We sell toys from our own web shop and need a bump-and-go toy robot for children from three years. It is a battery figure with a human outline that travels over hard indoor floors, swings its arms, lights up and plays sounds. A parent switches it on and puts it down. It must then keep going, and find its own way out when it meets a wall or a chair leg. There is no handset.

Parcels get dropped, and a broken arm means a return. Children will also twist the arms, press the robot to the floor and pull at anything that sticks out. No small piece may come off, and the cells may be reached only with a tool. EN 71-1 and EN 62115 apply.

The figure is white with black details. Its eyes, a gripping hand and a toy cannon are clear blue, and the cannon glows red inside. The maker is a plastics moulder that assembles by hand. It has no paint line, and its moulds take at most two side slides.

| Target or limit | Value |
|---|---|
| Yearly volume | 100,000 |
| Space taken, arms in any position | 240 wide, 140 deep, 300 mm high |
| Mass with cells | 450 g at most |
| Speed on a hard floor | 0.15 to 0.25 m/s |
| Arm swing | 75 degrees at least |
| Supply | AA cells, 4.5 V, 2 W running |
| Running time on one set of cells | 3 h |
| Drop onto a hard floor | 850 mm |
| Hand pressing down on the robot | 100 N |
| Pull on any attached small piece | 90 N |
| Factory cost without cells | 6 euros |

The designer's answer:

**What the floor and the child ask for**

Driving is light work. The robot will weigh about 340 g, or 3.3 N, so a few tenths of a newton move it. The hard cases come from outside: a fall of 850 mm (0.34 kg × 9.81 × 0.85 m = 2.8 J), a hand pressing with 100 N, a 90 N pull on a trim, and a child turning an arm against the gears. The mechanism must give way in the last case, and the shells must carry the others.

**Legs that do not step**

Stepping legs would need hip joints, more cranks and a foot large enough to balance on. They would be slow, and a fall would land on the joints. I make legs and feet one rigid hollow figure that rolls. Two wheels of 16 mm, one of them driven, sit under the front, and two heel wheels of 18 mm sit 49.5 mm behind them.

That is a short base for a figure 270 mm high, so motor and cells sit low. A pip under each foot ends 1.5 mm above the floor, 21 mm ahead of the driven axle, and touches after about 4 degrees of forward tilt.

**Turning away without a sensor**

A bumper switch with a reversing motor needs a sensor and more electronics. I let the drive unit swivel instead. The axle sits in a turret that turns endlessly in a 36 mm well. The motor stays in the body, because a motor in the turret would need sliding contacts. An upright shaft on the swivel axis brings the power down, and its 10-tooth pinion turns an 18-tooth crown gear on the axle.

This makes a differential: either the axle turns or the turret does. The front's share of the weight rests on a greased ring of about 11.5 mm radius, just outside the hooks of the turret's cap. With 2 N on it and friction of 0.06 to 0.12, the ring holds the turret with 1.4 to 2.8 mN m. Near the turret's rim, at 14.5 mm, it would hold with up to 3.5 and leave the tyre less grip to spare at a wall.

Only one wheel is fast on the axle; the other runs free, so the pair can pivot on the spot. The fast wheel lies across from the crown gear, 12.2 mm off centre. Its push turns the turret one way and the pinion's reaction (8 mm × 10/18 = 4.4 mm) turns it the other, which leaves 7.8 mN m per newton. Free rolling turns it with less than 1 mN m, which stays below the ring's friction. At a wall, a push of 0.18 to 0.35 N overcomes it, and the turret walks round until the wheels find a free way.

**One motor for wheels and arms**

Separate arm motors would each add a motor, a driver and leads, which the 6 euro aim does not favour. One brushed motor of size 130 drives everything through moulded module 0.5 gears in plain bearings.

- Wheels: 34/8 × 34/12 × 22/12 × 18/10 = 39.7. At 9,000 rpm the wheels make 227 rpm, so the speed is 0.19 m/s.
- Arms: 34/8 × 34/12 × 34/12 × 34/12 × 38/12 = 306, or 29 swings a minute.

The motor's 0.7 mN m gives 0.7 × 22.1 × 0.75 = 11.6 mN m at the turret shaft. Skidding the fast tyre takes about 3.7 there and the arms about 1, so the motor has more than double what is needed.

A slip clutch protects the train when the turret and its wheels are held. A spring of 1.8 N presses a sliding gear onto four dogs with 30 degree flanks at 3 mm mean radius. With 10 degrees of friction it slips from 1.8 × 3 × tan 40° = 4.5 mN m upward, as drag adds to that. Running takes about 3 at this point. The gear is acetal and the dogs are nylon, so the sliding faces differ.

**Arms that can be forced**

Two 7 mm cranks, set half a turn apart, move a push rod on each side. The rods are 123.9 mm between eyes and work levers of 9.9 mm, which swings each arm from 12 to 102 degrees from hanging. One arm falls as the other rises, so their weights partly balance.

Each lever drives its arm hub through ridges held by a spring of about 6.4 N. They hold at least 6.4 × 5 mm × tan 42° = 29 mN m. An arm of about 39 g, with its weight 40 mm out, needs 15. A forced arm clicks over and meets a stop 5 degrees past its swing, which spares the lamp leads. Whether the stop's 1.3 mm rib bears a child's full twist has still to be worked out.

**Shells split at the shoulders**

A left and right split would run a seam down the face. I split the body into front and rear shells through the shoulder axis, so that the arms are laid into half bores and trapped. Nine screws go in from behind, and tabs keep the edges flush.

Both shells are moulded ABS with 1.2 mm walls and about 2 degrees of draft. High panels are cored from behind to keep the wall even. The rear shell spends its two slides on the heel pins' holes, the front shell on the pips. Inside the toe, a bracket comes down on the turret's well when the robot is pressed to the floor.

Without paint, every colour is its own moulding. The four black trims could snap in, but a 90 N pull argues for a screw in each. Its full thread has π × 2.6 × 4.7 = 38 mm² in the boss, so the shear is 2.4 MPa. One instep trim serves both feet.

**Cells, board and leads**

4.5 V means three AA cells. In the sole they would have to be split between the feet, beside the turret, with two doors. They stand upright in the back instead, under one ribbed door with two tabs and a captive screw, so only a screwdriver reaches them.

A small board behind the chest carries the switch, the sound and lamp circuits, a block against reversed cells and resettable fuses. Apart from the switch and the sockets, its components are not drawn. Each pair of leads that leaves the board has a keyed plug. Slack loops feed the arms, and no wire enters the turret.

**Building and opening it**

Turret, clutch and gears are loaded into one nylon gearbox half and closed with three screws. The rear shell lies in a nest and takes contacts, heel wheels, speaker, board, gearbox and arms. The rods, which come with the arms, are screwed to the cranks and the plugs pushed on, then the front shell follows. Taking out the nine rear screws opens the body again, and nearly all screws are one size, 2.6 × 8.

**Check against the brief**

- Volume: met on paper for the moulds. At a 30 s cycle, one cavity makes 100,000 pieces in about 830 h, and the reduction gears, three to a robot, in 2,500 h. The hours of hand assembly are not worked out.
- Space: met, at 210 wide, about 125 deep with an arm raised, and 270 high.
- Mass: met by estimate, at 340 g. The pieces may come out some 50 g heavier, still inside.
- Speed: met by calculation at 9,000 rpm, 0.19 m/s. The lower limit needs 7,100 rpm; the motor's speed on run-down cells isn't shown and must be worked out.
- Arm swing: met, 90 degrees.
- Supply: met by calculation, 4.5 V × 0.45 A = 2 W running.
- Running time: 0.45 A × 3 h = 1.35 Ah, which alkaline AA cells should give. To be tested as the voltage sags.
- Drop and 100 N press: to be tested. The heel pins are held on one side only, so the wheels are meant to meet their recess before the pins' seats fail.
- 90 N pull: not yet met, by rough estimate. The trims' threads bear it, at 2.4 MPa against some 20 for ABS in shear. But the 1.2 mm pocket floor under the chest boss's screw head bends at about 60 MPa, and ABS yields at some 40. The heel pins, a 0.02 mm press in ABS, hold only about 50 N once it relaxes. Before release the floor needs ribs or more thickness, and the pins a knurl. To be tested for arms, heel wheels, drive wheels, tyres, the snapped turret cap and the switch's lever.
- EN 71-1 and EN 62115: to be tested.
- Cost: not costed. One motor, moulded gears, plain bearings, no sensor and one main screw size serve it.

Two other weak spots remain. The wall also presses the free wheel's hub against the turret. With that friction added, I estimate that swivelling takes up to 4.7 mN m of the 6.5 that the tyre's grip allows; with the ring at 14.5 mm it would be 5.4. A floor so dusty that it costs the tyre more than a quarter of its grip may still defeat it. Before release for moulds, a robot must turn away from a wall and a chair leg on a dusty floor; if it can't, the tyre needs a grippier compound or the ring less friction. The turret also clears the floor by only 1.3 mm, which rules out carpet and door sills.

design.py (build123d, millimetres) builds the pieces and their assembly, and ends with product, the parts list, where each made piece names the folder of its shop programs. Its other words: bodies: what moves as one, the first standing still; joins: how the copies of a body hold; joints: a tree, each at 0 in the pose drawn; flexible: thin and springy; loops: pins that close a linkage; couples: gears, screws, belts and cables; followers: pushed along until they touch; rolls: how it runs on the floor; cables: drawn only; order: each copy with the way it comes from, and how far; show: about six seconds of the product at work; along: threaded on before the wire is fixed; pushed: stays until it is moved on; yearly: how many are made in a year; spec: the ratings, loads, sizes and flows of such a product; drives: what moves each axis; tools: tool points with their payload. Part 1 of 4:

FILE: design.py
import math
from functools import cache
from itertools import accumulate

from build123d import *


FRONT, REAR = -1, 1  # the side of the seam, along y, on which a half lies
LEFT, RIGHT = 1, -1  # the robot's own sides, along x
WALL, THIN = 1.2, 1.1  # of the white shells; of the clear pieces
DRAFT, DRAFT_MIN = 2, 0.6  # of the skins at their seams; of ribs, bosses and pockets
CORNER_R, ROOT_R = WALL / 2, WALL / 4  # inside corners between walls, and at the roots of ribs
SHARP, LOW_STEP = 30, 1.5  # faces that meet at fewer degrees, and panels that stand no higher, need no radius


def oblong(x0, x1, z0, z1):
    return [(x0, z0), (x1, z0), (x1, z1), (x0, z1)]


# ---- Thread-forming screws 2.6 x 8 and their bosses
SCREW_D, SCREW_L, SCREW_HEAD = 2.6, 8, (4.9, 2.1)
PILOT_D, PILOT_L, CLEAR_D, BOSS_D, WELL_D, TUBE_D, SOCKET = 2.2, 20, 3, 2 * SCREW_D, 5.4, 7.4, 1.2

# ---- The figure. Rows: height, half width, depth in front, depth behind, fullness, depth of the cleft between left and right
HEAD = [(209.5, 17, 21, 17, 2.2, 0), (211.5, 22, 25.5, 22, 2.2, 0), (215, 25, 26, 25.5, 2.2, 0), (222, 28, 26, 29, 2.2, 0), (232, 29.5, 25.5, 32, 2.2, 0),
        (242, 30, 25.5, 33, 2.25, 0), (252, 28.3, 25.5, 31.5, 2.3, 0), (259, 24.5, 24.5, 27.5, 2.3, 0), (264, 18, 20, 21, 2.2, 0), (267.3, 10.5, 12, 12, 2, 0), (268.8, 3, 3, 3, 2, 0)]
TORSO = [(124, 28, 29, 21, 2.1, 0), (132, 30, 31.5, 22.5, 2.1, 0), (139, 31.5, 33.5, 24, 2.1, 0), (146, 37.5, 35, 26.5, 2.1, 0), (156, 44, 37, 29, 2.2, 0), (168, 47, 37.5, 31, 2.25, 0),
         (180, 47.5, 37.5, 31.5, 2.25, 0), (190, 46, 36.5, 30.5, 2.2, 0), (197, 42, 34, 28.5, 2.1, 0), (202.5, 35, 29.5, 25, 2.1, 0), (206.5, 25.5, 23, 20.5, 2, 0), (209, 15, 15, 13, 2, 0)]
LEGS = [(34, 47, 41, 28.5, 3.4, 5.5), (45, 46, 40, 28, 3.4, 5.5), (58, 43.5, 38.5, 27, 3.4, 5.5), (70, 40, 37, 25.5, 3.5, 5.5), (84, 38.5, 36, 24.5, 3.5, 5.5), (98, 38.5, 33.5, 24.5, 3.1, 4.5),
        (112, 37.5, 31, 24.5, 2.6, 0), (122, 36, 31, 24.5, 2.3, 0), (127, 33.3, 31.5, 24, 2.2, 0), (132, 30.5, 32, 23, 2.2, 0)]
BELT = [(126, 34.3, 34.5, 26.5, 2.2, 0), (134, 34.3, 35.5, 26.5, 2.2, 0), (142, 34.3, 37.5, 26.5, 2.2, 0)]
FEET = [(4, 52.5, 65, 30.5, 3.7, 11), (7, 55, 67.5, 32.5, 3.7, 11), (11, 56, 68.5, 33, 3.7, 11), (19, 56, 68.5, 33, 3.7, 11), (25, 54.7, 67, 32.5, 3.7, 11.5), (31, 52.7, 63.5, 32, 3.6, 11.5),
        (36.5, 50.5, 57.5, 31, 3.5, 10.5), (41, 48, 49, 29.5, 3.4, 8), (44.5, 44, 37, 26, 3.4, 5), (46, 39, 28, 21, 3.4, 4)]
HEEL_FULLNESS = 2.7  # the backs of legs and feet are no fuller than this
SOLE_Z, SOLE_DRAFT = 6, 1
NECK_R, NECK_Z = 19.5, (202, 214)
SHOULDER_Z, SHOULDER_X = 190, 54

# Round ornaments on the seam: height, their outline as (x, radius) from the root outward, and the hollow in them
EAR = (232, [(24, 10.8), (33.4, 10), (34.3, 9), (34.7, 6.3), (36.1, 5.7), (36.6, 1.5), (36.6, 0)], [(20, 9.8), (32.9, 8.8), (33.6, 5.2), (35, 4.6), (35.4, 1), (35.4, 0)])
KNEE_DISC = (82, [(34, 9), (42.6, 8.5), (43.4, 7.6), (43.8, 5.2), (45, 4.6), (45.4, 1.5), (45.4, 0)], [(30, 8), (42.1, 7.3), (42.7, 4.1), (43.9, 3.6), (44.2, 1), (44.2, 0)])
ANKLE_DISC = (44, [(40, 14.3), (48.5, 13.6), (53.6, 12.5), (54.5, 11.5), (54.8, 9.5), (55.8, 8.7), (56.5, 1.5), (56.5, 0)], [(36, 13.4), (48.3, 12.4), (53.1, 11.3), (53.7, 8.7), (54.7, 7.9), (55.3, 1), (55.3, 0)])
SHOULDER_CONE = (SHOULDER_Z, [[(30, 8), (36, 14), (44, 19), (52.4, 21)], (53, 20.3), (SHOULDER_X + 0.3, 0)], [[(29, 5), (36.8, 13), (44.4, 17.8), (51.7, 19.5)], (52.9, 0)])
HIP_BLOCK = [(28, 125), (42, 125), (43, 124), (43, 120.5), (42.3, 119.8), (43.2, 119), (43.3, 115), (42.6, 114.2), (43.4, 113.5), (43.5, 109.5), (42.8, 108.7), (43.6, 108), (43.7, 104), (42.7, 103), (28, 103)]
HIP_DEPTH = {FRONT: 8.5, REAR: 11.5}

# Raised panels: the rows that they lie on, their height, whether they are hollow behind (or the outline of the part that is), and their outline in x and z, in which an inner list is a curve.
# Their edges are drafted steps without blends
FRONT_PANELS = {
    "visor frame": (HEAD, 1.2, False, [(-3, 252), [(4, 251.8), (15, 250.3), (23, 246.3), (26, 236), (24.8, 225.5), (19, 217), (9, 213)], (-3, 212.5)]),
    "brow": (HEAD, 0.5, False, [(-3, 261), (14.5, 261), (11.5, 250.5), (-3, 250.5)]),
    "brow tab": (HEAD, 2.4, True, [(-3, 258), (3, 258), (5.4, 250), (4.5, 245.3), (-3, 245.3)]),
    "chin guard": (HEAD, 2.2, oblong(-3, 7.2, 213.2, 220.3), [(-3, 222), (6.6, 222), (7.6, 216), (6.5, 212), (-3, 212)]),
    "upper chin rib": (HEAD, 2.7, False, oblong(-3, 6, 217.2, 218.8)),
    "lower chin rib": (HEAD, 2.7, False, oblong(-3, 6, 214.6, 216.2)),
    "cheek": (HEAD, 0.7, False, [(22, 237), (34, 237), (34, 220), (24, 215), (17, 219)]),
    "jaw": (HEAD, 1.4, False, [(25.2, 226.5), (27.6, 226.5), (26, 220), (22.3, 217.6), (21.4, 218.6)]),
    "chest": (TORSO, 1.7, True, [[(-3, 201.8), (6, 202), (14, 203.4), (20, 207.4)], (56, 207.4), [(56, 173), (43, 164), (28, 157.5), (11.5, 153.5)], (12.5, 147), (7.3, 134), (-3, 134)]),
    "pectoral": (TORSO, 3.1, True, [(14, 191), (56, 203.5), [(56, 175.5), (43, 166.3), (28, 159.7), (9.5, 155.3)], [(9.5, 165), (16, 173), (17.3, 182)]]),
    "briefs": (LEGS, 1.5, True, [(-3, 133), (40, 133), [(40, 126), (30, 122.5), (18, 113.5), (6, 101.5), (-1, 95.5)]]),
    "pelvis plate": (LEGS, 2.8, True, [(-3, 132.5), (15, 132.5), (14.5, 113), (-2, 98.5)]),
    "knee ridge": (LEGS, 1.7, True, [[(-2, 88.5), (8, 95.5), (19, 99), (31, 95), (45, 88)], [(45, 76), (33, 70.7), (19, 67), (8, 68), (-2, 72)]]),
    "knee band": (LEGS, 3.1, True, [[(-2, 86), (8, 90.5), (19, 92.5), (31, 90), (46, 85.5)], [(46, 78), (33, 72.5), (19, 69), (8, 70), (-2, 74)]]),
    "belt": (BELT, 0, True, [(-3, 138.8), (45, 138.8), (45, 129), (-3, 129)]),
}
REAR_PANELS = {
    "grille panel": (HEAD, 0.6, True, [(-3, 259), (17, 257.5), (18.5, 245), (15.5, 229), (10.5, 224.5), (-3, 224.5)]),
    "temple": (HEAD, 0.6, True, [(20.3, 255.5), (34, 251), (34, 234), (18.8, 229), (20.8, 244)]),
    "nape": (HEAD, 1.3, True, [(-3, 228), (9.5, 228), (12.3, 225.5), (14.5, 215), (17, 215), (16.5, 212.3), (-3, 212.3)]),
    "nape rib": (HEAD, 1.9, False, oblong(-3, 13.4, 214.8, 216.6)),
    "back": (TORSO, 1.0, True, [[(-3, 193), (12, 192.8), (26, 191.8), (36, 190)], [(39, 174), (31, 161), (20, 147)], (-3, 144)]),  # below the shoulders
    "back plate": (TORSO, 1.9, True, [[(-3, 184.5), (12, 184.8), (22, 185.5), (30.5, 186.3)], (32.3, 184.3), [(33.5, 175), (27, 163), (17, 151)], (-3, 149)]),
    "knee band": (LEGS, 3.1, True, [(22, 89), (46, 85.5), (46, 78), (22, 70)]),
    "belt": FRONT_PANELS["belt"],
}
# Raised panels outlined in depth and z, all hollow behind
SIDE_PANELS = {
    FRONT: {"crown": (HEAD, 1.3, [[(32, 266), (25, 259.5), (17, 253)], [(12, 252.5), (6, 250), (3, 240)], (2.5, 235), (-3, 235), (-3, 275), (32, 275)]),
            "vamp": (FEET, 0.9, [[(57, 50), (55.5, 36), (50, 27), (40, 23)], (-3, 22), (-3, 50)])},
    REAR: {"crown": (HEAD, 1.3, [(8, 275), (7, 235), (-3, 235), (-3, 275)]),
           "yoke": (TORSO, 1.7, oblong(-3, 3, 196, 207.8)), "armpit": (TORSO, 1.7, oblong(-3, 3, 165, 176)),  # welts that meet the chest's panel at the seam
           "vamp": (FEET, 0.9, [(40, 50), (40, 23), (-3, 22), (-3, 50)])},
}
VISOR_WINDOW = [(-3, 245.5), (4.8, 245.5), [(6.2, 249), (14, 247.8), (21, 244.5), (23.6, 236), (22.4, 227), (17, 220), (9, 217.4)], (7.2, 220.5), (-3, 220.5)]
VISOR_EDGE = [[(-3, 250.6), (6, 250.4), (14.5, 249), (22.3, 245.8), (26.5, 236), (24, 226.3), (17.5, 219.3), (8, 216), (-3, 215.8)]]
VISOR_GAP, VISOR_BACK, VISOR_SCREWS, VISOR_SEAT = 0.15, -12, (252.5, 216.8), -15  # heights of the screws, and y of their bosses
EYE_X, EYE_Z, EYE_SEAT, EYE_RING = 11, 234, -15.5, (7.2, 8.8, 0.3)  # ring: inside, outside, height
NAPE_DIMPLE = (222, 3, 0.3)  # height, across, depth
CHEST_Z, CHEST_RING, CHEST_BOSS = 180, (14.5, -41), (11, -40.5, -44.5)  # ring: radius, y of its face; boss: radius, y of rim and crown
VENT_TAB, VENT_TAB_Y = [(-3, 168), (7.5, 168), (5.5, 157.5), (-3, 157.5)], -41.5
VENTS = [(165, 3), (162.5, 3.8), (160, 3)]  # height, half length
SHIELD_Z = 127
SHIELD = [[(-8, 7), (0, 7.5), (8, 7)], [(10.8, 5.3), (11.3, 2), (7.5, -5.5), (2.3, -11.3)], (0, -12), [(-2.3, -11.3), (-7.5, -5.5), (-11.3, 2), (-10.8, 5.3)]]
INSTEP_X, INSTEP_Z, INSTEP_W, INSTEP_R = 22.5, 47.5, 25, 13.5
INSTEP = [(-INSTEP_W / 2, -6.5), (INSTEP_W / 2, -6.5), (INSTEP_W / 2 - 0.4, 5.2), [(INSTEP_W / 2 - 1.7, 6.7), (0, 6.1), (1.7 - INSTEP_W / 2, 6.7)], (0.4 - INSTEP_W / 2, 5.2)]
CHEST_SEAT, SHIELD_SEAT, INSTEP_SEAT = -34.5, -28.5, -33  # y of the pockets' floors
TRIM_GAP, TRIM_EDGE = 0.15, 0.4
TRIM_PEG_X, TRIM_PEG_D, TRIM_PEG_HOLE = 6, 1.8, 2.4
SOLE_PAD, SOLE_PAD_H, SOLE_PIP = [(31.5, 0), (51, 0), (47, -41), (33, -41)], 0.3, (38, -41, 1.5)
SOLE_TONGUE = 31.5  # half width of the notch in the front sole

# Body screws: x, z, the y where boss and tube meet, and the depth of the socket that sets the halves to each other
BODY_SCREWS = [(0, 262.5, -5, SOCKET), (21, 218.3, 0, 0), (40.5, 199.5, 0, SOCKET), (36.7, 114, 0, SOCKET), (43, 27, -38, SOCKET)]
# Tabs that reach past the seam behind the other half's wall, from front and rear in turn, and keep the edges flush: (x, z) on the skin
TAB_T, TAB_W, TAB_L, TAB_PLAY = 0.9, 2, 2.5, 0.1
BODY_TABS = {FRONT: [(56, 12), (43, 61.5), (39, 94), (35, 132), (43, 153), (32, 244.5)], REAR: [(56, 17), (40, 70), (39, 99), (35, 136), (45, 158), (31, 249.5)]}
GRILLE_Z, GRILLE_D = 238, 2
GRILLE = [(0, 0), *[(0, z) for z in (-8.4, -4.2, 4.2, 8.4)], (4.2, 0), (8.4, 0), *[(x, s * z) for x, z in ((6, 6), (11.6, 4.8), (4.8, 11.6)) for s in (1, -1)]]
SPEAKER_D, SPEAKER_H, SPEAKER_RIM, SPEAKER_GASKET, SPEAKER_TRAY, SPEAKER_FLOOR, SPEAKER_CUP = 36, 5.5, 2.4, 0.7, 3, 29, 16
SPEAKER_Y, CLAMP_X, CLAMP_Y = 22.5, 22.5, 10.5
SWITCH_Z, SWITCH_BODY, SWITCH_LEVER, SWITCH_TRAVEL, SWITCH_PITCH = 199, (12.7, 6.9, 8), (4, 3, 8), 4, 4.7
BOARD_W, BOARD_EDGES, BOARD_T, BOARD_Z, BOARD_Y = 38, (-18, 13), 1.2, 191, 13.5  # its lower and upper edge from the screws; y of the face that carries the switch
BOARD_HOLES, BOARD_HOLE_D, SWITCH_HOLE_D, SOCKET_ROW, BOARD_REST_X = [(-15, 0), (15, 0)], 2.9, 1.6, -13.5, 12
# Keyed sockets and plugs of the JST series: pitch, hole, body beyond the end pins, above and below them, its height, and that with the plug
JST = {"XH": (2.5, 1, 2.45, 2.35, 3.4, 7, 9.8), "PH": (2, 0.75, 1.95, 1.7, 2.8, 6, 8), "ZH": (1.5, 0.73, 1.5, 1.3, 2.2, 4.5, 5.6)}
# Each pair of leads: series, poles and place on the board; only the lamps' plugs fit each other's sockets
SOCKETS = {"cells": ("XH", 2, (6.9, SOCKET_ROW)), "motor": ("PH", 2, (-1.2, SOCKET_ROW)), "speaker": ("ZH", 3, (-8.5, SOCKET_ROW)),
           "eyes": ("ZH", 2, (15, 10.3)), "hand": ("ZH", 2, (15, SOCKET_ROW)), "cannon": ("ZH", 2, (-15, SOCKET_ROW))}

# ---- Bay for three IEC LR6 (AA) cells, with its door and contacts
CELL_D, CELL_L, CELL_PITCH, CELL_Y, BAY_Z = 14.3, 50.3, 15, 19.5, 88
CRADLE_D, CRADLE_H, CRADLE_Z = 14.5, 5, 15  # two saddles seat the thickest IEC LR6 cell: their height, and their distance from the bay's middle
CONTACT_T, CONTACT_H, CONTACT_W, CONTACT_TAG, CELL_SPRING = 0.4, 14.5, 11, (3.4, 4.6), (0.5, 4.8, 4.5, 7.5)  # spring: wire, outside, fitted and free length
CONTACT_SEAT, BAY_X, BAY_FLOOR = (CELL_L + CELL_SPRING[2]) / 2 + CONTACT_T, 23, 12  # from the middle of the bay to the pads that the contacts lie on
BAY_H, CONTACT_R, CONTACT_BARB, CONTACT_LIP = CONTACT_SEAT + 0.7, 0.3, 0.3, 0.7  # the lips stand lower than the shortest pip of a cell, 1.0
DOOR_Y, DOOR_X, DOOR_Z, DOOR_GAP = 27.2, 24.6, (50.5, 122.5), 0.25
DOOR_SCREW_Z, DOOR_TAB_X, DOOR_TAB_W, DOOR_TAB_L, DOOR_SINK, RETAINER_T = 54.3, 13, 12, 2.6, 2.4, 0.5
FORKS = [(10, 100), (21, 74)]  # x and z of the forks on the back of the bay that keep the leads off the rods

# ---- Arms: x as in the body, z from the shoulder axis up the hanging arm. Sections: lower and upper end (x, z), depth
ARMOUR = [((54.7, -21), (54.7, 21.3), 21), ((56.3, -22), (57.5, 25.8), 23.3), ((59.5, -23), (63.5, 31.6), 25.3), ((62.5, -23), (71, 34), 26.2), ((65, -22), (79, 32), 26.2), ((67, -20), (83.3, 27.8), 25.5)]
ARMOUR_IN = [((56, -20.5), (56, 21), 20.6), ((59.4, -21.8), (63.6, 30.2), 24), ((62.6, -21.8), (72.6, 32.7), 25), ((65.7, -19.3), (81.8, 27.3), 24.4)]
ARMOUR_DEPTH = {FRONT: 0.94, REAR: 1.05}  # it is fuller behind than in front
HOOD, HOOD_HIGH = [(58, -9), (64, -12), (67.5, -9.5), (75, -9.5), (92, 40), [(67, 40), (62.5, 22), (58.5, 5)]], 1.1
DIMPLE = (62.5, -5.5, 7, 3.6, -25.8)  # x, z, outside, inside, y of its face
UPPER_ARM = [((64, -12), (70, 11.5), 11.5), ((69, -11.7), (78.5, 7.8), 10.5), ((72.5, -12.2), (87, -1), 9.7), ((74.5, -13.6), (93.3, -13.6), 9.5)]
UPPER_ARM_IN = [*UPPER_ARM[:-1], ((74.5, -13.6), (92.7, -13.6), 9.3)]
ARM_COLLAR = [((62.5, -16.4), (71.5, 15.2), 15.6), ((69.8, -15.3), (78.7, 11.7), 13.8)]
FOREARM_X, STUB_R, STUB_END, ELBOW_SCREW_Z, LED_SEAT = 84, 8, -35, -23, 3.1
ARM_SCREWS = [(66.9, 3, -6, SOCKET), (70, 24, -3, SOCKET)]
ARM_TABS = {FRONT: [(59, -23.5), (90.5, -5.5)], REAR: [(62, -23.5), (85, 3)]}
FOREARM_TABS = {FRONT: [(16, -20.5), (17, -52)], REAR: [(17, -23.5), (17, -55)]}
FOREARM = [(-14, 8.2), [(-14.1, 11), (-18, 14.6), (-25, 17), (-35, 18), (-47, 17.6)]]
FOREARM_IN = [[(-15.4, 10.3), (-18.7, 13.7), (-25.2, 15.9), (-35, 16.9), (-46.3, 16.5)]]
CANNON = [(-49, 16), (-60, 15.4), (-61.3, 13.8), (-72, 13), (-73.5, 11.6), (-74.5, 0)]
CANNON_IN = [(-48.2, 15.1), (-48.4, 7), (-49.4, 7), (-49.6, 14.9), (-59.5, 14.3), (-60.8, 12.7), (-71.6, 11.9), (-72.5, 10.9), (-73.4, 1), (-73.4, 0)]
BARREL_R, MUZZLE_Z, CANNON_SCREW_Z = 5.5, -88, -66.5
CANNON_FIN = {FRONT: [(12, -46), (17.8, -47), (17, -57), (15.5, -67), (11, -69)],
              REAR: [(12, -32), (21.5, -33), (22, -37), (21, -40), (24, -46), (21.5, -53), (17.5, -66), (15, -70), (11, -70)]}  # depth and z
WRIST = [(-49, 16.5), (-56.5, 16), (-57, 17), (-59.5, 16.8), (-62, 14), (-63, 1), (-63, 0)]
WRIST_IN = [(-48.6, 15.4), (-59.2, 14.9), (-60.9, 13.3), (-61.8, 1), (-61.8, 0)]
FOREARM_DISC = (-35, [(12, 10), (19.3, 9.6), (20.4, 8), (21, 1.5), (21, 0)], [(10, 8.9), (18.7, 8.4), (19.3, 7.4), (19.9, 1), (19.9, 0)])
FOREARM_PLATE = [(6, -20), (6, -35), (-6.5, -41), (-6.5, -46), (10, -46), (10, -20)]
PALM = [(-11, -58), (-13, -67), (-5, -72), (1, -69.5), (7.5, -72), (11, -68), (10.4, -64.5), (5.5, -58)]
FINGER = [(3, -60), (9.5, -58.5), (15.3, -63.5), (16.3, -68), (15.3, -69.3), (16, -70.8), (14.3, -77), (12.8, -77.7), (12.7, -79.3), (8, -84.5), (6.4, -84.4), (5.6, -85.9), (-0.5, -88.3), (-3.5, -85), (-2.8, -82.3), (3.5, -78), (5, -73)]
SIDE_FINGER = [(3.6, -60.5), (7.5, -58.8), (12.3, -63.5), (13, -68), (12.1, -69.2), (12.7, -70.6), (11.6, -75.8), (10.3, -76.5), (10.2, -77.9), (6.7, -82.2), (5.4, -82.2), (4.7, -83.6),
               (-0.3, -86.5), (-2.8, -84.8), (-2.3, -82.8), (4, -78.4), (5.6, -73)]
THUMB = [(-10, -60), (-13.3, -68), (-12.7, -73), (-11.6, -74), (-11.8, -75.5), (-7, -81.5), (-4, -79.5), (-5, -73), (-1, -60)]
FINGER_IN = [(5, -60), (8, -60), (12.9, -64.7), (13.6, -69.5), (12, -76), (6.1, -82.3), (0, -85.8), (-1.2, -84.2), (5.5, -79.3), (7.2, -73)]
SIDE_FINGER_IN = [(5.4, -60.4), (7.2, -60.4), (10.9, -64.2), (10.9, -72.5), (8.6, -77.6), (6.4, -80), (5.8, -79.3), (7.5, -73)]
THUMB_IN = [(-8.8, -60), (-11.7, -68.3), (-10.3, -74), (-7, -79), (-6, -78.4), (-6.7, -73), (-3.5, -60)]
KNUCKLES, HAND_SCREW = [(9, -68.5), (8.2, -75.3), (2, -82.5)], (0, -53)
CORE_EAR = [(2.9, -27.6), (5.4, -27.6), (5.2, -22.5), (3, -22.5)]  # one on each side of the elbow boss
CORE = [(-27.2, 9.7), (-42, 9.1), [(-44, 8.8), (-49, 6.6), (-52.5, 3.2), (-53.3, 0)]]
CORE_IN = [(-27.2, 8.6), (-42, 8), [(-43.7, 7.7), (-48.3, 5.7), (-51.5, 2.7), (-52.2, 0)]]

# ---- Arm hub, detent and linkage
JOURNAL_D, SHANK_D, SPIGOT_D, RUN = 12, 8, 5.8, 0.3
COLLAR_R, TIE_W, TIE_T, LEAD_D = 5.1, 2.5, 1, 0.8
HUB_X = dict(spigot=13, lever=19.5, flange=25, rib=27.5, collar=29.4, bore=31.2, tie=31.8, window=34.8, lug=47.5, thrust=50.5, face=52.1, wing=54.6, tab=56.1, back=58.1, seat=59.8, end=61.2)
HUB_BORE, HUB_WINDOW, THRUST_FLANGE_R, LUG_W, LUG_R = 7.8, (6.5, 4.4), 8.5, 10, 16.5
WING_Z, WING_TAB, WING_T, WING_RIB_Z = 13, 1.5, 9, 11.5  # the cross bar by which the hub turns its arm
STOP_X, STOP_PAST, STOP_PLATE = 48.2, 5, {FRONT: (7.5, -22, 0), REAR: (0, 5, 22)}  # degrees past the swing; depth at which a stop begins, its lower and upper edge
DETENT_R, DETENT_H, DETENT_RAMP, DETENT_RIDGES, DETENT_SPRING = 7, 1.3, 32, 5, (0.6, 7.5, HUB_X["lever"] - HUB_X["spigot"], 13)
LEVER_T, CRANK_R, CRANK_HUB, CRANK_GATE_R = 3.5, 7, (8.2, 4.8), 1.5
ARM_RANGE, LEVER_LEVEL, LEFT_ARM = (12, 102), 54, 34  # degrees from hanging: the swing, where the lever is level, the left arm as it stands
LEVER_R = round(2 * CRANK_R / sum(math.sin(math.radians(abs(end - LEVER_LEVEL))) for end in ARM_RANGE), 1)
ROD_X, ROD_EYE, ROD_W, ROD_T, ROD_WALL = 16.8, (6.4, 4.5), 3.6, 4.3, 1  # inner face; eye across and wide; H section
ROD_SHOULDER, ROD_THREAD, ROD_HEAD, PIN_PLAY = (3.6, 4.9), 5, (5.6, 1.6), 0.2  # the shoulder screws on which the rods turn

# ---- Turret and wheels
TURRET_Y, WELL_R, WELL_Z, RUNNER = -20, 18, (4, 20.7), (9.6, 11.6, 20)  # a runner under the well's roof: from and to y off the axis, and its underside
WHEEL_R, TYRE_T, TYRE_STRETCH, WHEEL_X, AXLE_END_D = 8, 1.8, 0.3, (10.6, 13.8), 1.6
FREE_HUB_D, FREE_HUB_H, FREE_END_PLAY = 3.6, 0.3, 0.4  # the free wheel's hub, how far it stands out on each side, and its room under the axle's head
CAGE_R, CAGE_X, CAGE_WALL, CAGE_ROOF, CAP_Z, SLEEVE_X = 15, 10.2, 1.2, (16.6, 17.9), 1.3, 8.85
THRUST_R, HOOK_Y, HOOK_W, HOOK_T, HOOK_BARB, HOOK_LEAN, CAGE_PEGS, PEG_D = 12, 8, 5, 1.1, 0.5, 0.9, [(7.6, 9.8), (-7.6, -9.8)], 1.8
HEEL_R, HEEL_Y, HEEL_RECESS = 9, 29.5, (18, 41, 20.1, 18.3)  # recess: from and to x, its front y and its roof; a wheel meets one or the other in a fall
HEEL_GUSSET = (0.9, 8, 14)  # thickness, y of its tip, and z of its top
HEEL_X = dict(pin=19, cheek=24.3, hub=24.5, inner=26, outer=30.5, head=31.3, nose=33)
HOOK_CATCH = CAGE_ROOF[1] + 0.3  # the barbs pass the roof by more than cage and cap scatter together
PIN_D, PIN_HEAD = 2.5, (4.4, 1)
SHAFT_D, SHAFT_CHAMFER, SHAFT_PLAY, SHAFT_GRIP, HEEL_GRIP = 2, 0.3, 0.2, 0.03, 0.02

# ---- Gearbox, module 0.5
MODULE, SHIFT, BACKLASH = 0.5, 0.3, 0.07
GEAR_PLAY, MESH_IN = 0.15, 0.06  # the gears float apart in their greased bores, so their centres are drawn closer
MOTOR_TEETH, PINION_TEETH, WHEEL_TEETH, CRANK_TEETH, CROWN_TEETH, TURRET_TEETH, AXLE_TEETH = 8, 12, 34, 38, 22, 10, 18
GEAR_WEB, GEAR_PINION, CRANK_GEAR_T, PINION_L, PINION_FLOOR = 2, 5.5, 2.4, 4.4, 0.8
CROWN_TIP, CROWN_ROOT, CROWN_DISC, CROWN_L = 0.35, -0.8, 1.3, 6.35  # from its pitch plane to tips and roots; its disc; to the hub's end
CROWN_TOOTH = [((-0.15, 0.86), (0.85, 1.38)), ((-0.15, 0.3), (0.5, 0.2))]  # foot and tip: (beyond the pitch circle, width) at the inner and the outer end
CLUTCH_X = dict(start=-22.4, collar=-17.4, spring=-16.6, wheel=-12, dog=-10, teeth=-8.9, face=-2.5, boss=10.5, end=14.5)
CLUTCH_SEAT_D, CLUTCH_COLLAR_D, CLUTCH_SPRING = 2.6, 3.8, (0.3, 3.4, CLUTCH_X["wheel"] - CLUTCH_X["spring"], 7.9)
DOGS, DOG_R, DOG_H, DOG_RAMP = 4, (2, 4), 0.55, 30
GEAR_PIN_L, CRANK_JOURNAL_D, CRANK_SHOULDER, CRANK_END = 16, 5.2, (6.2, 8), (5, 1.9, 0.08)  # shoulder: across, and its x; end: across, from the axis to its flat, grip
CASE_X, CASE_TOP_X, CASE_WALL, GEAR_ROOM = 19.5, 11, 1, 1.1  # the room is counted from the pitch circle
MOTOR_D, MOTOR_FLATS, MOTOR_L, MOTOR_X, MOTOR_NOSE = 20.1, 15.1, 25, -7, 8.4  # size 130
MOUNT_X, MOUNT_T, MOUNT_H, CASE_LUG = 27.5, 1.8, 10, 2.4
BRACKET, BRACKET_Y = (5.5, 6.5, WELL_Z[1] + 1.6, 37), TURRET_Y - 11.3  # from and to x and z; y of its tip


def toward(point, teeth_a, teeth_b, degrees):
    """Where the axis of a gear lies (y, z) that meshes with the one at point."""
    far = MODULE * (teeth_a + teeth_b) / 2 - MESH_IN
    return point[0] + far * math.cos(math.radians(degrees)), point[1] + far * math.sin(math.radians(degrees))


CLUTCH_AT = (TURRET_Y, 35)
FIRST_AT = toward(CLUTCH_AT, PINION_TEETH, WHEEL_TEETH, 0)
MOTOR_AT = toward(FIRST_AT, MOTOR_TEETH, WHEEL_TEETH, 0)
SECOND_AT = toward(CLUTCH_AT, PINION_TEETH, WHEEL_TEETH, 75)
THIRD_AT = toward(SECOND_AT, PINION_TEETH, WHEEL_TEETH, 45)
CRANK_AT = toward(THIRD_AT, PINION_TEETH, CRANK_TEETH, 97)
GEARS = [(FIRST_AT, -15.5), (SECOND_AT, -7.9), (THIRD_AT, -5)]  # axis, and x of the wheel's outer face
CROWN_Z, AXLE_CROWN_X = CLUTCH_AT[1] - MODULE * PINION_TEETH / 2 + MESH_IN, MODULE * TURRET_TEETH / 2
CASE_BACK, CRANK_X = MOTOR_AT[0] + MOTOR_FLATS / 2 + 0.3, CASE_TOP_X + 0.3
CASE_SCREWS = [((-35, 27), (-28, 27)), ((-22, 78), (-17, 73)), ((14.6, 26.2), (9, 26.2))]  # screw, and where its lug joins the case


# ================================================================ Ways of shaping

def slope(degrees):
    return math.tan(math.radians(degrees))


def outline(runs, place, grow=0.0):
    """A closed wire through corners (u, v) and curves [(u, v), ...], moved outward by grow; place gives a point in space for u, v."""
    runs = [run if isinstance(run, list) else [run] for run in runs]
    flat = [Vector(*p) for run in runs for p in run]
    turn = math.copysign(1, sum(a.cross(b).Z for a, b in zip(flat, flat[1:] + flat[:1])))
    moved = []
    for before, p, after in zip(flat[-1:] + flat, flat, flat[1:] + flat[:1]):
        a, b = ((way.normalized()).cross(Vector(0, 0, turn)) for way in (p - before, after - p))
        q = p + (a + b) * (grow / max(1 + a.dot(b), 0.2))
        moved.append(Vector(place(q.X, q.Y)))
    edges, k = [], 0
    for run in runs:
        points, k = moved[k:k + len(run)], k + len(run)
        if len(points) > 1:
            edges.append(Edge.make_spline(points, parameters=[0, *accumulate(math.dist(a, b) for a, b in zip(run, run[1:]))]))
        edges.append(Edge.make_line(points[-1], moved[k % len(moved)]))
    return Wire(edges)


def prism(runs, y0, y1, draft=1.0, grow=0.0, true_at=None):
    """An outline in x and z drawn from y0 to y1, narrowing by draft on the way; it has its size (plus grow) at y0, or at true_at."""
    lead = abs(true_at - y0) if true_at is not None else 0
    ends = [(y0, grow + lead * slope(draft)), (y1, grow + (lead - abs(y1 - y0)) * slope(draft))]
    return Solid.make_loft([outline(runs, lambda x, z: (x, y, z), more) for y, more in ends], ruled=True)


def across(runs, x0, x1, side=1, grow=0.0):
    """An outline in depth and z drawn from x0 to x1."""
    return Solid.extrude(Face(outline(runs, lambda y, z: (x0, side * y, z), grow)), (x1 - x0, 0, 0))


def block(x0, x1, y0, y1, z0, z1):
    return Solid.make_box(abs(x1 - x0), abs(y1 - y0), abs(z1 - z0), Plane((min(x0, x1), min(y0, y1), min(z0, z1))))


def post(start, end, d, draft=1.0):
    """A round post, d across at start, that narrows by draft toward end (and widens, if draft is negative)."""
    way = Vector(end) - Vector(start)
    plane = Plane(origin=start, x_dir=(0, 0.6, 0.8) if way.X else (-1, 0, 0), z_dir=way)
    return Solid.make_cone(d / 2, d / 2 - way.length * slope(draft), way.length, plane) if draft else Solid.make_cylinder(d / 2, way.length, plane)


def turned(runs, origin=(0, 0, 0), axis=(0, 0, 1), start=(1, 0, 0), angle=360):
    """An outline of (place along the axis, radius) revolved about the axis, from the direction start."""
    origin, axis, start = Vector(origin), Vector(axis), Vector(start)
    return Solid.revolve(Face(outline(runs, lambda s, r: origin + axis * s + start * r)), angle, Axis(origin, axis))


def even(rows, step):
    """Rows at even steps, on curves that pass through the given ones and never overshoot them."""
    gaps = [math.hypot(b[0] - a[0], b[1] - a[1], (b[2] - a[2]) / 2) for a, b in zip(rows, rows[1:])]
    rates = [[(v - u) / h for u, v in zip(a, b)] for a, b, h in zip(rows, rows[1:], gaps)]
    slopes = [rates[0], *([2 * p * q / (p + q) if p * q > 0 else 0 for p, q in zip(a, b)] for a, b in zip(rates, rates[1:])), rates[-1]]
    out, count = [], max(round(sum(gaps) / step), 3)
    for i in range(count + 1):
        s, k = i * sum(gaps) / count, 0
        while k < len(gaps) - 1 and s > gaps[k]:
            s, k = s - gaps[k], k + 1
        t, h = s / gaps[k], gaps[k]
        out.append([(1 + 2 * t) * (1 - t) ** 2 * a + t * (1 - t) ** 2 * h * p + t * t * (3 - 2 * t) * b + t * t * (t - 1) * h * q for a, b, p, q in zip(rows[k], rows[k + 1], slopes[k], slopes[k + 1])])
    return out


def quarter_ring(fullness, aspect, count=8):
    """Points of a quarter of a full ellipse with half axes of 1, evenly spaced once it is stretched to aspect."""
    fine = [(math.sin(t) ** (2 / fullness), abs(math.cos(t)) ** (2 / fullness)) for t in (k * math.pi / 800 for k in range(400))] + [(1, 0)]
    run = [0, *accumulate(math.hypot(b[0] - a[0], (b[1] - a[1]) * aspect) for a, b in zip(fine, fine[1:]))]
    points, k = [fine[0]], 0
    for i in range(1, count):
        while run[k + 1] < run[-1] * i / count:
            k += 1
        t = (run[-1] * i / count - run[k]) / (run[k + 1] - run[k])
        points.append(tuple(a + (b - a) * t for a, b in zip(fine[k], fine[k + 1])))
    return [*points, fine[-1]]


def hull(rows, side, out=0.0):
    """The quarter (x > 0) of a part of the figure on one side of the seam, lofted through its rows; out moves the skin outward, or inward for the room."""
    return lofted_hull(tuple(rows), side, out)


@cache
def lofted_hull(rows, side, out):
    rows = even([(z, w, front, n, cleft) if side == FRONT else (z, w, rear, min(n, HEEL_FULLNESS), cleft * 0.3) for z, w, front, rear, n, cleft in rows], 5)
    near = lambda items, k: (items[max(k - 1, 0)], items[min(k + 1, len(items) - 1)])
    grid, ways = [], []
    for k, (z, w, d, n, cleft) in enumerate(rows):
        a, b = near(rows, k)
        lean = Vector(b[0] - a[0], 0, a[1] - b[1]).normalized() * slope(DRAFT)
        ring = [(u, d * v - cleft * max(1 - u / 0.75, 0) ** 3) for u, v in quarter_ring(n, d / w)]
        grid.append([Vector((w - lean.X * y) * u, side * y, z - lean.Z * y) for u, y in ring])
        ways.append((Vector(1, side * 4 * cleft / w, 0).normalized(), Vector(lean.X, -side, lean.Z).normalized()))
    curves = []
    for k, (row, (first, last)) in enumerate(zip(grid, ways)):
        (below, above), points = near(grid, k), []
        for j, p in enumerate(row):
            along = first if j == 0 else last if j == len(row) - 1 else row[j + 1] - row[j - 1]
            points.append(p + along.cross(above[j] - below[j]).normalized() * (-side * out))
        points[0] -= first * (points[0].X / first.X)
        points[-1] -= last * (points[-1].Y / last.Y)
        if k in (0, len(rows) - 1):  # the ends are flat
            rise = (points[0].Z - points[-1].Z) / points[0].Y
            points = [Vector(p.X, p.Y, points[-1].Z + rise * p.Y) for p in points]
            first, last = (Vector(t.X, t.Y, rise * t.Y) for t in (first, last))
        tangents = [first * (points[1] - points[0]).length, last * (points[-1] - points[-2]).length]
        curves.append(Edge.make_spline(points, tangents, parameters=list(range(len(points))), scale=False))
    skin = Shell.make_loft([Wire([c]) for c in curves]).face()
    low, high = (Vector(0, 0, (c @ 1).Z) for c in (curves[0], curves[-1]))
    faces = [skin]
    for edge in skin.edges():
        a, b = edge @ 0, edge @ 1
        corners = [low if abs(p.Z - low.Z) < abs(p.Z - high.Z) else high for p in (b, a)]
        path = [b, *corners[:1 if corners[0] == corners[1] else 2], a]
        faces.append(Face(Wire([edge, *(Edge.make_line(p, q) for p, q in zip(path, path[1:]))])))
    return Solid(Shell(faces)).fix()


def half_loft(sections, side, out=0.0):
    """Half of a round body on one side of the seam, through half ellipses ((x, z), (x, z), depth); its flat ends lean in for draft."""
    curves, last = [], len(sections) - 1
    for k, (low, high, depth) in enumerate(sections):
        a, b = Vector(low[0], 0, low[1]), Vector(high[0], 0, high[1])
        up = (b - a).normalized()
        inward = Vector(up.Z, 0, -up.X) * ((k == 0) - (k == last))
        middle, reach = (a + b) / 2 - inward * out, up * ((b - a).length / 2 + out)
        apex = (Vector(0, side, 0) + inward * slope(DRAFT)) * (depth + out)
        step = math.pi / 8
        points = [middle - reach * math.cos(i * step) + apex * math.sin(i * step) for i in range(9)]
        curves.append(Edge.make_spline(points, [apex * step, apex * -step], parameters=list(range(9)), scale=False))
    skin = Shell.make_loft([Wire([c]) for c in curves]).face()
    rails = [e for e in skin.edges() if abs((e @ 0.5).Y) < 1e-3]
    ends = [(e, Edge.make_line(e @ 0, e @ 1)) for e in skin.edges() if e not in rails]
    return Solid(Shell([skin, *(Face(Wire(list(pair))) for pair in ends), Face(Wire([*rails, *(line for _, line in ends)]))])).fix()


def half_disc(z, runs, side, way=1):
    """Half of a round ornament whose axis lies along x in the seam."""
    root = runs[0][0] if isinstance(runs[0], list) else runs[0]
    return turned([(root[0] - 1, 0), *runs], (0, 0, z), (way, 0, 0), (0, 0, -side * way), 180)


def half_turned(runs, side, x=0.0):
    """Half of a round body whose axis lies along z in the seam."""
    return turned(runs, (x, 0, 0), (0, 0, 1), (side, 0, 0), 180)


def cushion(runs, y0, y1, edge, grow=0.0):
    """A prism from y0 to y1 whose far edge is bevelled."""
    way, long = math.copysign(1, y1 - y0), abs(y1 - y0)
    levels = [(y0, grow), (y1 - way * edge, grow - (long - edge) * slope(DRAFT)), (y1, grow - long * slope(DRAFT) - edge)]
    return Solid.make_loft([outline(runs, lambda x, z: (x, y, z), more) for y, more in levels], ruled=True)


def moved(runs, du, dv, factor=1.0):
    return [moved(run, du, dv, factor) if isinstance(run, list) else (run[0] * factor + du, run[1] * factor + dv) for run in runs]


def both_sides(quarter):
    """A left part joined to its mirror image along the middle plane."""
    skin = quarter.faces() - quarter.faces().filter_by(Plane.YZ).filter_by(lambda face: abs(face.center().X) < 0.01)
    return Solid(Shell([*skin, *Compound(skin).mirror(Plane.YZ).faces()]))


def sharp_edges(solid, hollow, among=lambda middle: True):
    """The inside corners of a solid if hollow, else its outside edges; among picks them by their middles."""
    beside = {}
    for face in solid.faces():
        for edge in face.edges():
            beside.setdefault(edge, []).append(face)
    found = []
    for edge, faces in beside.items():
        if len(faces) == 2 and among(edge @ 0.5):
            a, b = (face.normal_at(edge @ 0.5) for face in faces)
            if a.get_angle(b) > SHARP and (a.cross(b).dot(edge % 0.5) < 0) == hollow:
                found.append(edge)
    return found


def eased(room, radius=CORNER_R):
    """A room or a pocket with its edges rounded, but for those in the seam and in the middle plane."""
    free = lambda edge: all(max(abs((edge @ t).dot(axis)) for t in (0.3, 0.5)) > 0.01 for axis in (Vector(1, 0, 0), Vector(0, 1, 0)))
    return room.solid().fillet(radius, [edge for edge in sharp_edges(room, False) if free(edge)])


def flanks(features, count=1):
    """The largest faces of each of these bosses or ribs."""
    return [face for feature in features for face in feature.faces().sort_by(SortBy.AREA)[-count:]]


def roots(part, faces, among=lambda middle: True):
    """The inside corners along which bosses, ribs or walls with these faces grow from a piece."""
    def on(face, box):
        return lambda p: all(low - 0.1 < c < high + 0.1 for low, c, high in zip(box.min, p, box.max)) and face.distance_to(p) < 0.01 < face.outer_wire().distance_to(p)

    tests = [on(face, face.bounding_box()) for face in faces]
    return sharp_edges(part, True, lambda p: among(p) and any(test(p) for test in tests))


def pilot(mouth, way, deep=PILOT_L):
    """The cored hole of a thread-forming screw."""
    return post(mouth, Vector(mouth) + Vector(way) * deep, PILOT_D, DRAFT_MIN)


def screw_boss(x, z, tip, root):
    """A boss along y from its tip to the wall toward root, cored down to that wall."""
    return post((x, tip, z), (x, root, z), BOSS_D, -DRAFT_MIN) - pilot((x, tip, z), (0, math.copysign(1, root - tip), 0))


def screw_tube(x, z, meet, socket):
    """The tube of a rear half that takes a boss's tip at y = meet."""
    tube = post((x, meet - socket, z), (x, 40, z), TUBE_D, -DRAFT_MIN)
    return tube - post((x, meet, z), (x, meet - socket - 1, z), BOSS_D + 0.25, -8) if socket else tube


def screw_well(x, z, meet):
    """The way of a screw and its driver from behind, down to the tube's floor."""
    seat = meet + WALL
    well = turned([(meet - 0.1, 0), (meet - 0.1, CLEAR_D / 2), (seat, CLEAR_D / 2), (seat, WELL_D / 2), (45, WELL_D / 2 + (45 - seat) * slope(DRAFT_MIN)), (45, 0)], (x, 0, z), (0, 1, 0), (-1, 0, 0))
    return well.fillet((WELL_D - SCREW_HEAD[0]) / 2, well.edges().filter_by(GeomType.CIRCLE).sort_by(SortBy.RADIUS)[-2:-1])  # the floor's corner, outside the head


def seam_tabs(room, places, side):
    """Tabs on the wall of this room, next to the places; the ends that stand past the seam have a lead-in."""
    tabs = []
    for x, z in places:
        near = room.closest_points((x, 0, z))[0]
        inward = Vector(near.X - x, 0, near.Z - z).normalized()

        def section(depth, off):
            more = depth * slope(DRAFT_MIN)
            corners = oblong(off, TAB_W + more, -TAB_T / 2 - more, TAB_T / 2 + more)
            return Wire.make_polygon([Vector(near.X, side * depth, near.Z) + inward * u + inward.cross(Vector(0, 1, 0)) * v for u, v in corners])

        past = [section(-TAB_L, TAB_W - 1), section(1 - TAB_L, 2 * TAB_PLAY), section(0, TAB_PLAY)]
        tabs.append(Solid.make_loft(past, ruled=True) + Solid.make_loft([section(0, -WALL), section(50, -WALL)], ruled=True))
    return tabs


def hollowed(outside, room, kept, side, x_from=0.0):
    """A half shell: its outside less its room, in which the bosses and ribs are kept; these may stand past the seam."""
    past = lambda more: block(x_from - more, 120 + more, 0, -side * (40 + more), -100 - more, 280 + more)
    return (outside + past(0)) - (room + past(1) - kept)


# ================================================================ The figure

def panel(rows, high, runs, side, grow=0.0):
    depth = max(row[2 if side == FRONT else 3] for row in rows)
    return hull(rows, side, high) & prism(runs, -side, side * (depth + 6), 1, grow, true_at=side * depth * 0.8)


def panels_on(rows, side):
    return [(high, hollow, runs) for on, high, hollow, runs in (FRONT_PANELS if side == FRONT else REAR_PANELS).values() if on is rows]


def under_sole(side, lift=0.0):
    return across([(-5, SOLE_Z + lift - 5 * slope(SOLE_DRAFT)), (80, SOLE_Z + lift + 80 * slope(SOLE_DRAFT)), (80, -5), (-5, -5)], -70, 70, side)


def neck(side, out=0.0):
    low, high = NECK_Z[0] + out, NECK_Z[1] - out
    return turned([(low, 0), (low, NECK_R + out), (high, NECK_R + out), (high, 0)], start=(1, 0, 0) if side == REAR else (0, -1, 0), angle=90)


def clad(rows, side):
    """A part of the figure with its raised panels."""
    side_panels = [hull(rows, side, high) & across(runs, -2, 70, side) for on, high, runs in SIDE_PANELS[side].values() if on is rows]
    with BuildPart() as part:
        add([hull(rows, side), *side_panels, *(panel(rows, high, runs, side) for high, _, runs in panels_on(rows, side))])
    return part.part


def figure_outside(side):
    """The left quarter of the figure on one side of the seam, solid."""
    body = [clad(FEET, side) - under_sole(side), clad(LEGS, side), panel(BELT, 0, FRONT_PANELS["belt"][3], side), clad(TORSO, side), neck(side), clad(HEAD, side)]
    discs = [half_disc(z, runs, side) for z, runs, _ in (EAR, SHOULDER_CONE, KNEE_DISC, ANKLE_DISC)]
    with BuildPart() as figure:
        add([*body, *discs, cushion(HIP_BLOCK, 0, side * HIP_DEPTH[side], 0.4)])
    return figure.part


def figure_room(side):
    """The room in that quarter, with its corners rounded."""
    (hip_root, hip_top), (hip_x, _), (_, hip_foot) = HIP_BLOCK[0], HIP_BLOCK[1], HIP_BLOCK[-1]
    body = [eased(hull(FEET, side, -WALL) - under_sole(side, WALL)), *(hull(rows, side, -WALL) for rows in (LEGS, TORSO, HEAD)), neck(side, -WALL)]
    panels = [(high, panel(rows, high - WALL, runs if hollow is True else hollow, side, -WALL)) for rows in (LEGS, BELT, TORSO, HEAD) for high, hollow, runs in panels_on(rows, side) if hollow]
    panels += [(high, hull(rows, side, high - WALL) & across(runs, -2, 70, side, -WALL)) for rows, high, runs in SIDE_PANELS[side].values()]
    discs = [half_disc(z, runs, side) for z, _, runs in (EAR, SHOULDER_CONE, KNEE_DISC, ANKLE_DISC)]
    hip = prism(oblong(hip_root - 4, hip_x - 0.7, hip_foot + WALL, hip_top - WALL), 0, side * (HIP_DEPTH[side] - WALL), DRAFT)
    with BuildPart() as room:
        add([*body, *(recess if 0 < high <= LOW_STEP else eased(recess) for high, recess in panels), *map(eased, [*discs, hip])])
    return room.part


def shoulder_rib(side):
    return prism(oblong(HUB_X["rib"], HUB_X["rib"] + 1.3, SHOULDER_Z - 6.5, SHOULDER_Z + 6.5), 0, side * 45, -DRAFT_MIN)


def arm_stop(side):
    """The rib that the hub's lug meets when a child forces an arm past its swing; it saves the lamp's leads."""
    depth, low, high = STOP_PLATE[side]
    angle = ARM_RANGE[side == REAR] + side * STOP_PAST
    lug_room = Pos(0, 0, SHOULDER_Z) * Rot(-angle, 0, 0) * block(0, 70, -40, 20, side * LUG_W / 2, -side * 40)
    return prism(oblong(STOP_X, STOP_X + 1.3, SHOULDER_Z + low, SHOULDER_Z + high), side * depth, side * 30, -DRAFT_MIN) - lug_room


def shoulder_bores():
    along = lambda x: (x, 0, SHOULDER_Z)
    return [post(along(HUB_X["rib"] - 2), along(HUB_X["rib"] + 3), SHANK_D + RUN, 0), post(along(SHOULDER_X - 4), along(SHOULDER_X + 2), JOURNAL_D + RUN, 0)]


def turret_hole():
    return post((0, TURRET_Y, 0), (0, TURRET_Y, SOLE_Z + 4), 2 * (WELL_R + WALL) + 0.5, 0)


def sole_notch(less=0.0):
    """The room in the front sole for the rear shell's tongue."""
    return prism(oblong(-SOLE_TONGUE, SOLE_TONGUE, 0, SOLE_Z + 4), 1, TURRET_Y - 0.2, 3.5, -less)


def trim_pockets(grow, lift=0.0):
    """The pockets of chest boss, pelvis shield and left instep trim; lift deepens them."""
    return [post((0, CHEST_SEAT + lift, CHEST_Z), (0, -50, CHEST_Z), 2 * (CHEST_BOSS[0] + grow), -1),
            prism(moved(SHIELD, 0, SHIELD_Z), SHIELD_SEAT + lift, -45, -1, grow),
            prism(moved(INSTEP, INSTEP_X, INSTEP_Z), INSTEP_SEAT + lift, -62, -1, grow)]


def round_floor(pocket):
    return pocket.fillet(CORNER_R, pocket.faces().sort_by(Axis.Y)[-1].edges())


TRIM_SCREWS = [(0, CHEST_SEAT, CHEST_Z), (0, SHIELD_SEAT, SHIELD_Z), (INSTEP_X, INSTEP_SEAT, INSTEP_Z)]
TRIM_PEGS = [(x + way * TRIM_PEG_X, y, z) for x, y, z in TRIM_SCREWS for way in ((1, -1) if x else (1,))]

def make_front_shell():
    ring_r, ring_y = CHEST_RING
    pip_x, pip_y, pip_z = SOLE_PIP
    in_wall = (SIDE_PANELS[FRONT]["vamp"][1] - WALL) / 2  # within the wall of the toe and of the raised vamp alike
    with BuildPart() as outside:
        add(figure_outside(FRONT))
        add(turned([(-30, 0), (-30, ring_r + 0.8), (ring_y + 0.8, ring_r + 0.5), (ring_y, ring_r - 0.5), (ring_y, 0)], (0, 0, CHEST_Z), (0, 1, 0), (0, 0, 1), 180))
        add(prism(VENT_TAB, -30, VENT_TAB_Y, 3, true_at=VENT_TAB_Y) & block(0, 20, -50, 0, 150, 180))
        add([prism(oblong(-1, half, z - 0.5, z + 0.5), VENT_TAB_Y + 0.7, VENT_TAB_Y - 1, -5) for z, half in VENTS], mode=Mode.SUBTRACT)
        # A pad under each foot, with a pip that catches the toy when it tips
        with BuildSketch(Plane.XY.offset(SOLE_Z + 1.2)) as pad:
            Polygon(*SOLE_PAD[::-1], align=None)
        add(extrude(pad.sketch, -3, mode=Mode.PRIVATE) - under_sole(FRONT, -SOLE_PAD_H))
        add(turned([(SOLE_Z + 1.2, 0), (SOLE_Z + 1.2, 2.6), [(pip_z + 1.2, 1.8), (pip_z + 0.4, 1.2), (pip_z, 0)]], (pip_x, pip_y, 0)))
    with BuildPart() as room:
        add(figure_room(FRONT))
        add(eased(prism(VENT_TAB, -30, VENT_TAB_Y + 2, 3, -WALL, true_at=VENT_TAB_Y) & block(0, 20, -50, 0, 150, 180)))
        add(eased(turned([(-30, 0), (-30, ring_r - 0.3), (ring_y + WALL, ring_r - 0.7), (ring_y + WALL, 0)], (0, 0, CHEST_Z), (0, 1, 0), (0, 0, 1), 180)))
    pockets, ribs = trim_pockets(TRIM_GAP + WALL, WALL), [shoulder_rib(FRONT), arm_stop(FRONT)]
    bosses = [screw_boss(x, z, meet, -70) for x, z, meet, _ in BODY_SCREWS]
    kept = [*pockets, *ribs, *bosses, *(screw_boss(0, z, VISOR_SEAT, -40) for z in VISOR_SCREWS), *seam_tabs(room.part, BODY_TABS[FRONT], FRONT)]
    trim_holes = [post((x, y - 1, z), (x, y + WALL + 1, z), d, 0) for places, d in ((TRIM_SCREWS, CLEAR_D), (TRIM_PEGS, TRIM_PEG_HOLE)) for x, y, z in places]
    with BuildPart() as shell:
        add(hollowed(outside.part, room.part, kept, FRONT))
        add([prism(VISOR_WINDOW, -9, -35, -1, true_at=-20), *map(round_floor, trim_pockets(TRIM_GAP)), *trim_holes, *shoulder_bores(), sole_notch(), turret_hole()], mode=Mode.SUBTRACT)
        # The roots of bosses, pockets and ribs
        fillet(roots(shell.part, [*flanks(bosses[2:4]), *pockets[0].faces()]) + roots(shell.part, pockets[2].faces(), lambda p: p.Y < INSTEP_SEAT + 1), CORNER_R)
        fillet(roots(shell.part, flanks(ribs, 2)), ROOT_R)
    with BuildPart() as whole:
        add(both_sides(shell.part.solid()))
        add(prism(oblong(*BRACKET), BRACKET_Y, -70, -DRAFT_MIN) & hull(FEET, FRONT, in_wall))  # bears on the turret's well when the toy is pressed down
    return whole.part


def bay(grow=0.0):
    return eased(prism(oblong(-BAY_X, BAY_X, BAY_Z - BAY_H, BAY_Z + BAY_H), BAY_FLOOR - grow, 40, -DRAFT_MIN, grow), CORNER_R + grow)


def cradle(z):
    """A rib across the bay's floor, with a seat for each cell."""
    rib = prism(oblong(-BAY_X - 0.5, BAY_X + 0.5, z - 0.45, z + 0.45), BAY_FLOOR + CRADLE_H, BAY_FLOOR - 0.3, -DRAFT_MIN)
    return rib - [post((x, CELL_Y, z - 2), (x, CELL_Y, z + 2), CRADLE_D, 0) for x in (-CELL_PITCH, 0, CELL_PITCH)]


def heel_recess(grow=0.0):
    x0, x1, y, top = HEEL_RECESS
    return eased(prism(oblong(x0, x1, -5, top), y - grow, 45, -DRAFT_MIN, grow), CORNER_R + grow)


def heel_cheek():
    """The block that carries a heel wheel's pin: it grows from the side, the front and the roof of the recess, and is cored from within."""
    (x0, _, y, top), x1, tip, low = HEEL_RECESS, HEEL_X["cheek"], HEEL_Y + 3.2, SOLE_Z + 0.7
    cheek = prism(oblong(x0 - 0.5, x1, low, top + 0.5), y - 0.5, tip, DRAFT_MIN, true_at=HEEL_Y)
    below, above = oblong(x0 - 0.2, x1 - WALL, low + WALL, top - 0.4), oblong(x0 - 0.2, x1 - WALL, HEEL_R + 3.2, top - 0.4)
    return cheek, [eased(prism(runs, y - WALL - 2, end, DRAFT_MIN, true_at=HEEL_Y)) for runs, end in ((below, HEEL_Y - 3), (above, tip - 2))]


def heel_gusset():
    """The rib on the sole that backs the front of the recess, where the wheel meets it."""
    (thick, tip, top), x, wall = HEEL_GUSSET, (HEEL_X["inner"] + HEEL_X["outer"]) / 2, HEEL_RECESS[2] - WALL / 2
    rib = prism(oblong(x - thick / 2, x + thick / 2, SOLE_Z, top), wall, tip, DRAFT_MIN, true_at=(wall + tip) / 2)
    return rib & across([(tip, SOLE_Z + WALL), (wall, SOLE_Z + WALL), (wall, top)], x - 2, x + 2)


def mount_seat():
    """The boss for an ear of the gearbox, with a rib whose horns take the ear between them."""
    seat, half = CASE_BACK + MOUNT_T, MOUNT_H / 2 + 0.1
    rib = prism(oblong(MOUNT_X - 0.45, MOUNT_X + 0.45, CLUTCH_AT[1] - half - 1.8, CLUTCH_AT[1] + half + 1.8), seat - 3, 40, -DRAFT_MIN)
    notch = [(seat, half), (seat - MOUNT_T, half + 0.05), (seat - 4, half + 1.3)]
    rib -= across(moved([*notch, *((y, -z) for y, z in notch[::-1])], 0, CLUTCH_AT[1]), MOUNT_X - 2, MOUNT_X + 2)
    return [screw_boss(MOUNT_X, CLUTCH_AT[1], seat, 40), rib - post((MOUNT_X, 0, CLUTCH_AT[1]), (MOUNT_X, 41, CLUTCH_AT[1]), BOSS_D - 1, 0)]


def speaker_seat():
    """A ring for the speaker's gasket, and lugs that centre it."""
    r, centre = SPEAKER_D / 2, Pos(0, 0, GRILLE_Z)
    ring = turned([(SPEAKER_Y, r - 1.1), (SPEAKER_Y, r - 0.2), (40, r), (40, r - 1.3)], axis=(0, 1, 0), start=(-1, 0, 0))
    lug = prism(oblong(r - 0.6, r + 1.5, -0.45, 0.45), SPEAKER_Y - 2, 40, -DRAFT_MIN) - post((0, SPEAKER_Y, 0), (0, SPEAKER_Y - 3, 0), SPEAKER_D + 0.3, -8)
    return [centre * ring, *(centre * Rot(0, turn, 0) * lug for turn in (-55, 25))]


def tab_window(x):
    """The room for a tab of the door, under the top of the bay's frame."""
    return prism(oblong(x - DOOR_TAB_W / 2 - 0.4, x + DOOR_TAB_W / 2 + 0.4, DOOR_Z[1] - 4.2, DOOR_Z[1] + DOOR_TAB_L + 0.6), DOOR_Y, DOOR_Y - 3, -1)


# Each contact: its end of the bay (1 is the top), the x of its middle, and its width
CONTACTS = [(1, CELL_PITCH, CONTACT_W), (-1, -CELL_PITCH, CONTACT_W), (-1, CELL_PITCH / 2, CONTACT_W + CELL_PITCH), (1, -CELL_PITCH / 2, CONTACT_W + CELL_PITCH)]


def tag_window(end, x):
    """The hole in the bay's floor for the solder tag of an end contact."""
    return block(x - 2, x + 2, BAY_FLOOR - WALL - 1, BAY_FLOOR + 0.1, BAY_Z + end * (CONTACT_SEAT - 1.4), BAY_Z + end * CONTACT_SEAT)


def switch_slot(y0, y1, draft, grow=0.0):
    return prism(oblong(-3, (SWITCH_LEVER[0] + SWITCH_TRAVEL) / 2 + 0.3, SWITCH_Z - 2, SWITCH_Z + 2), y0, y1, draft, grow)
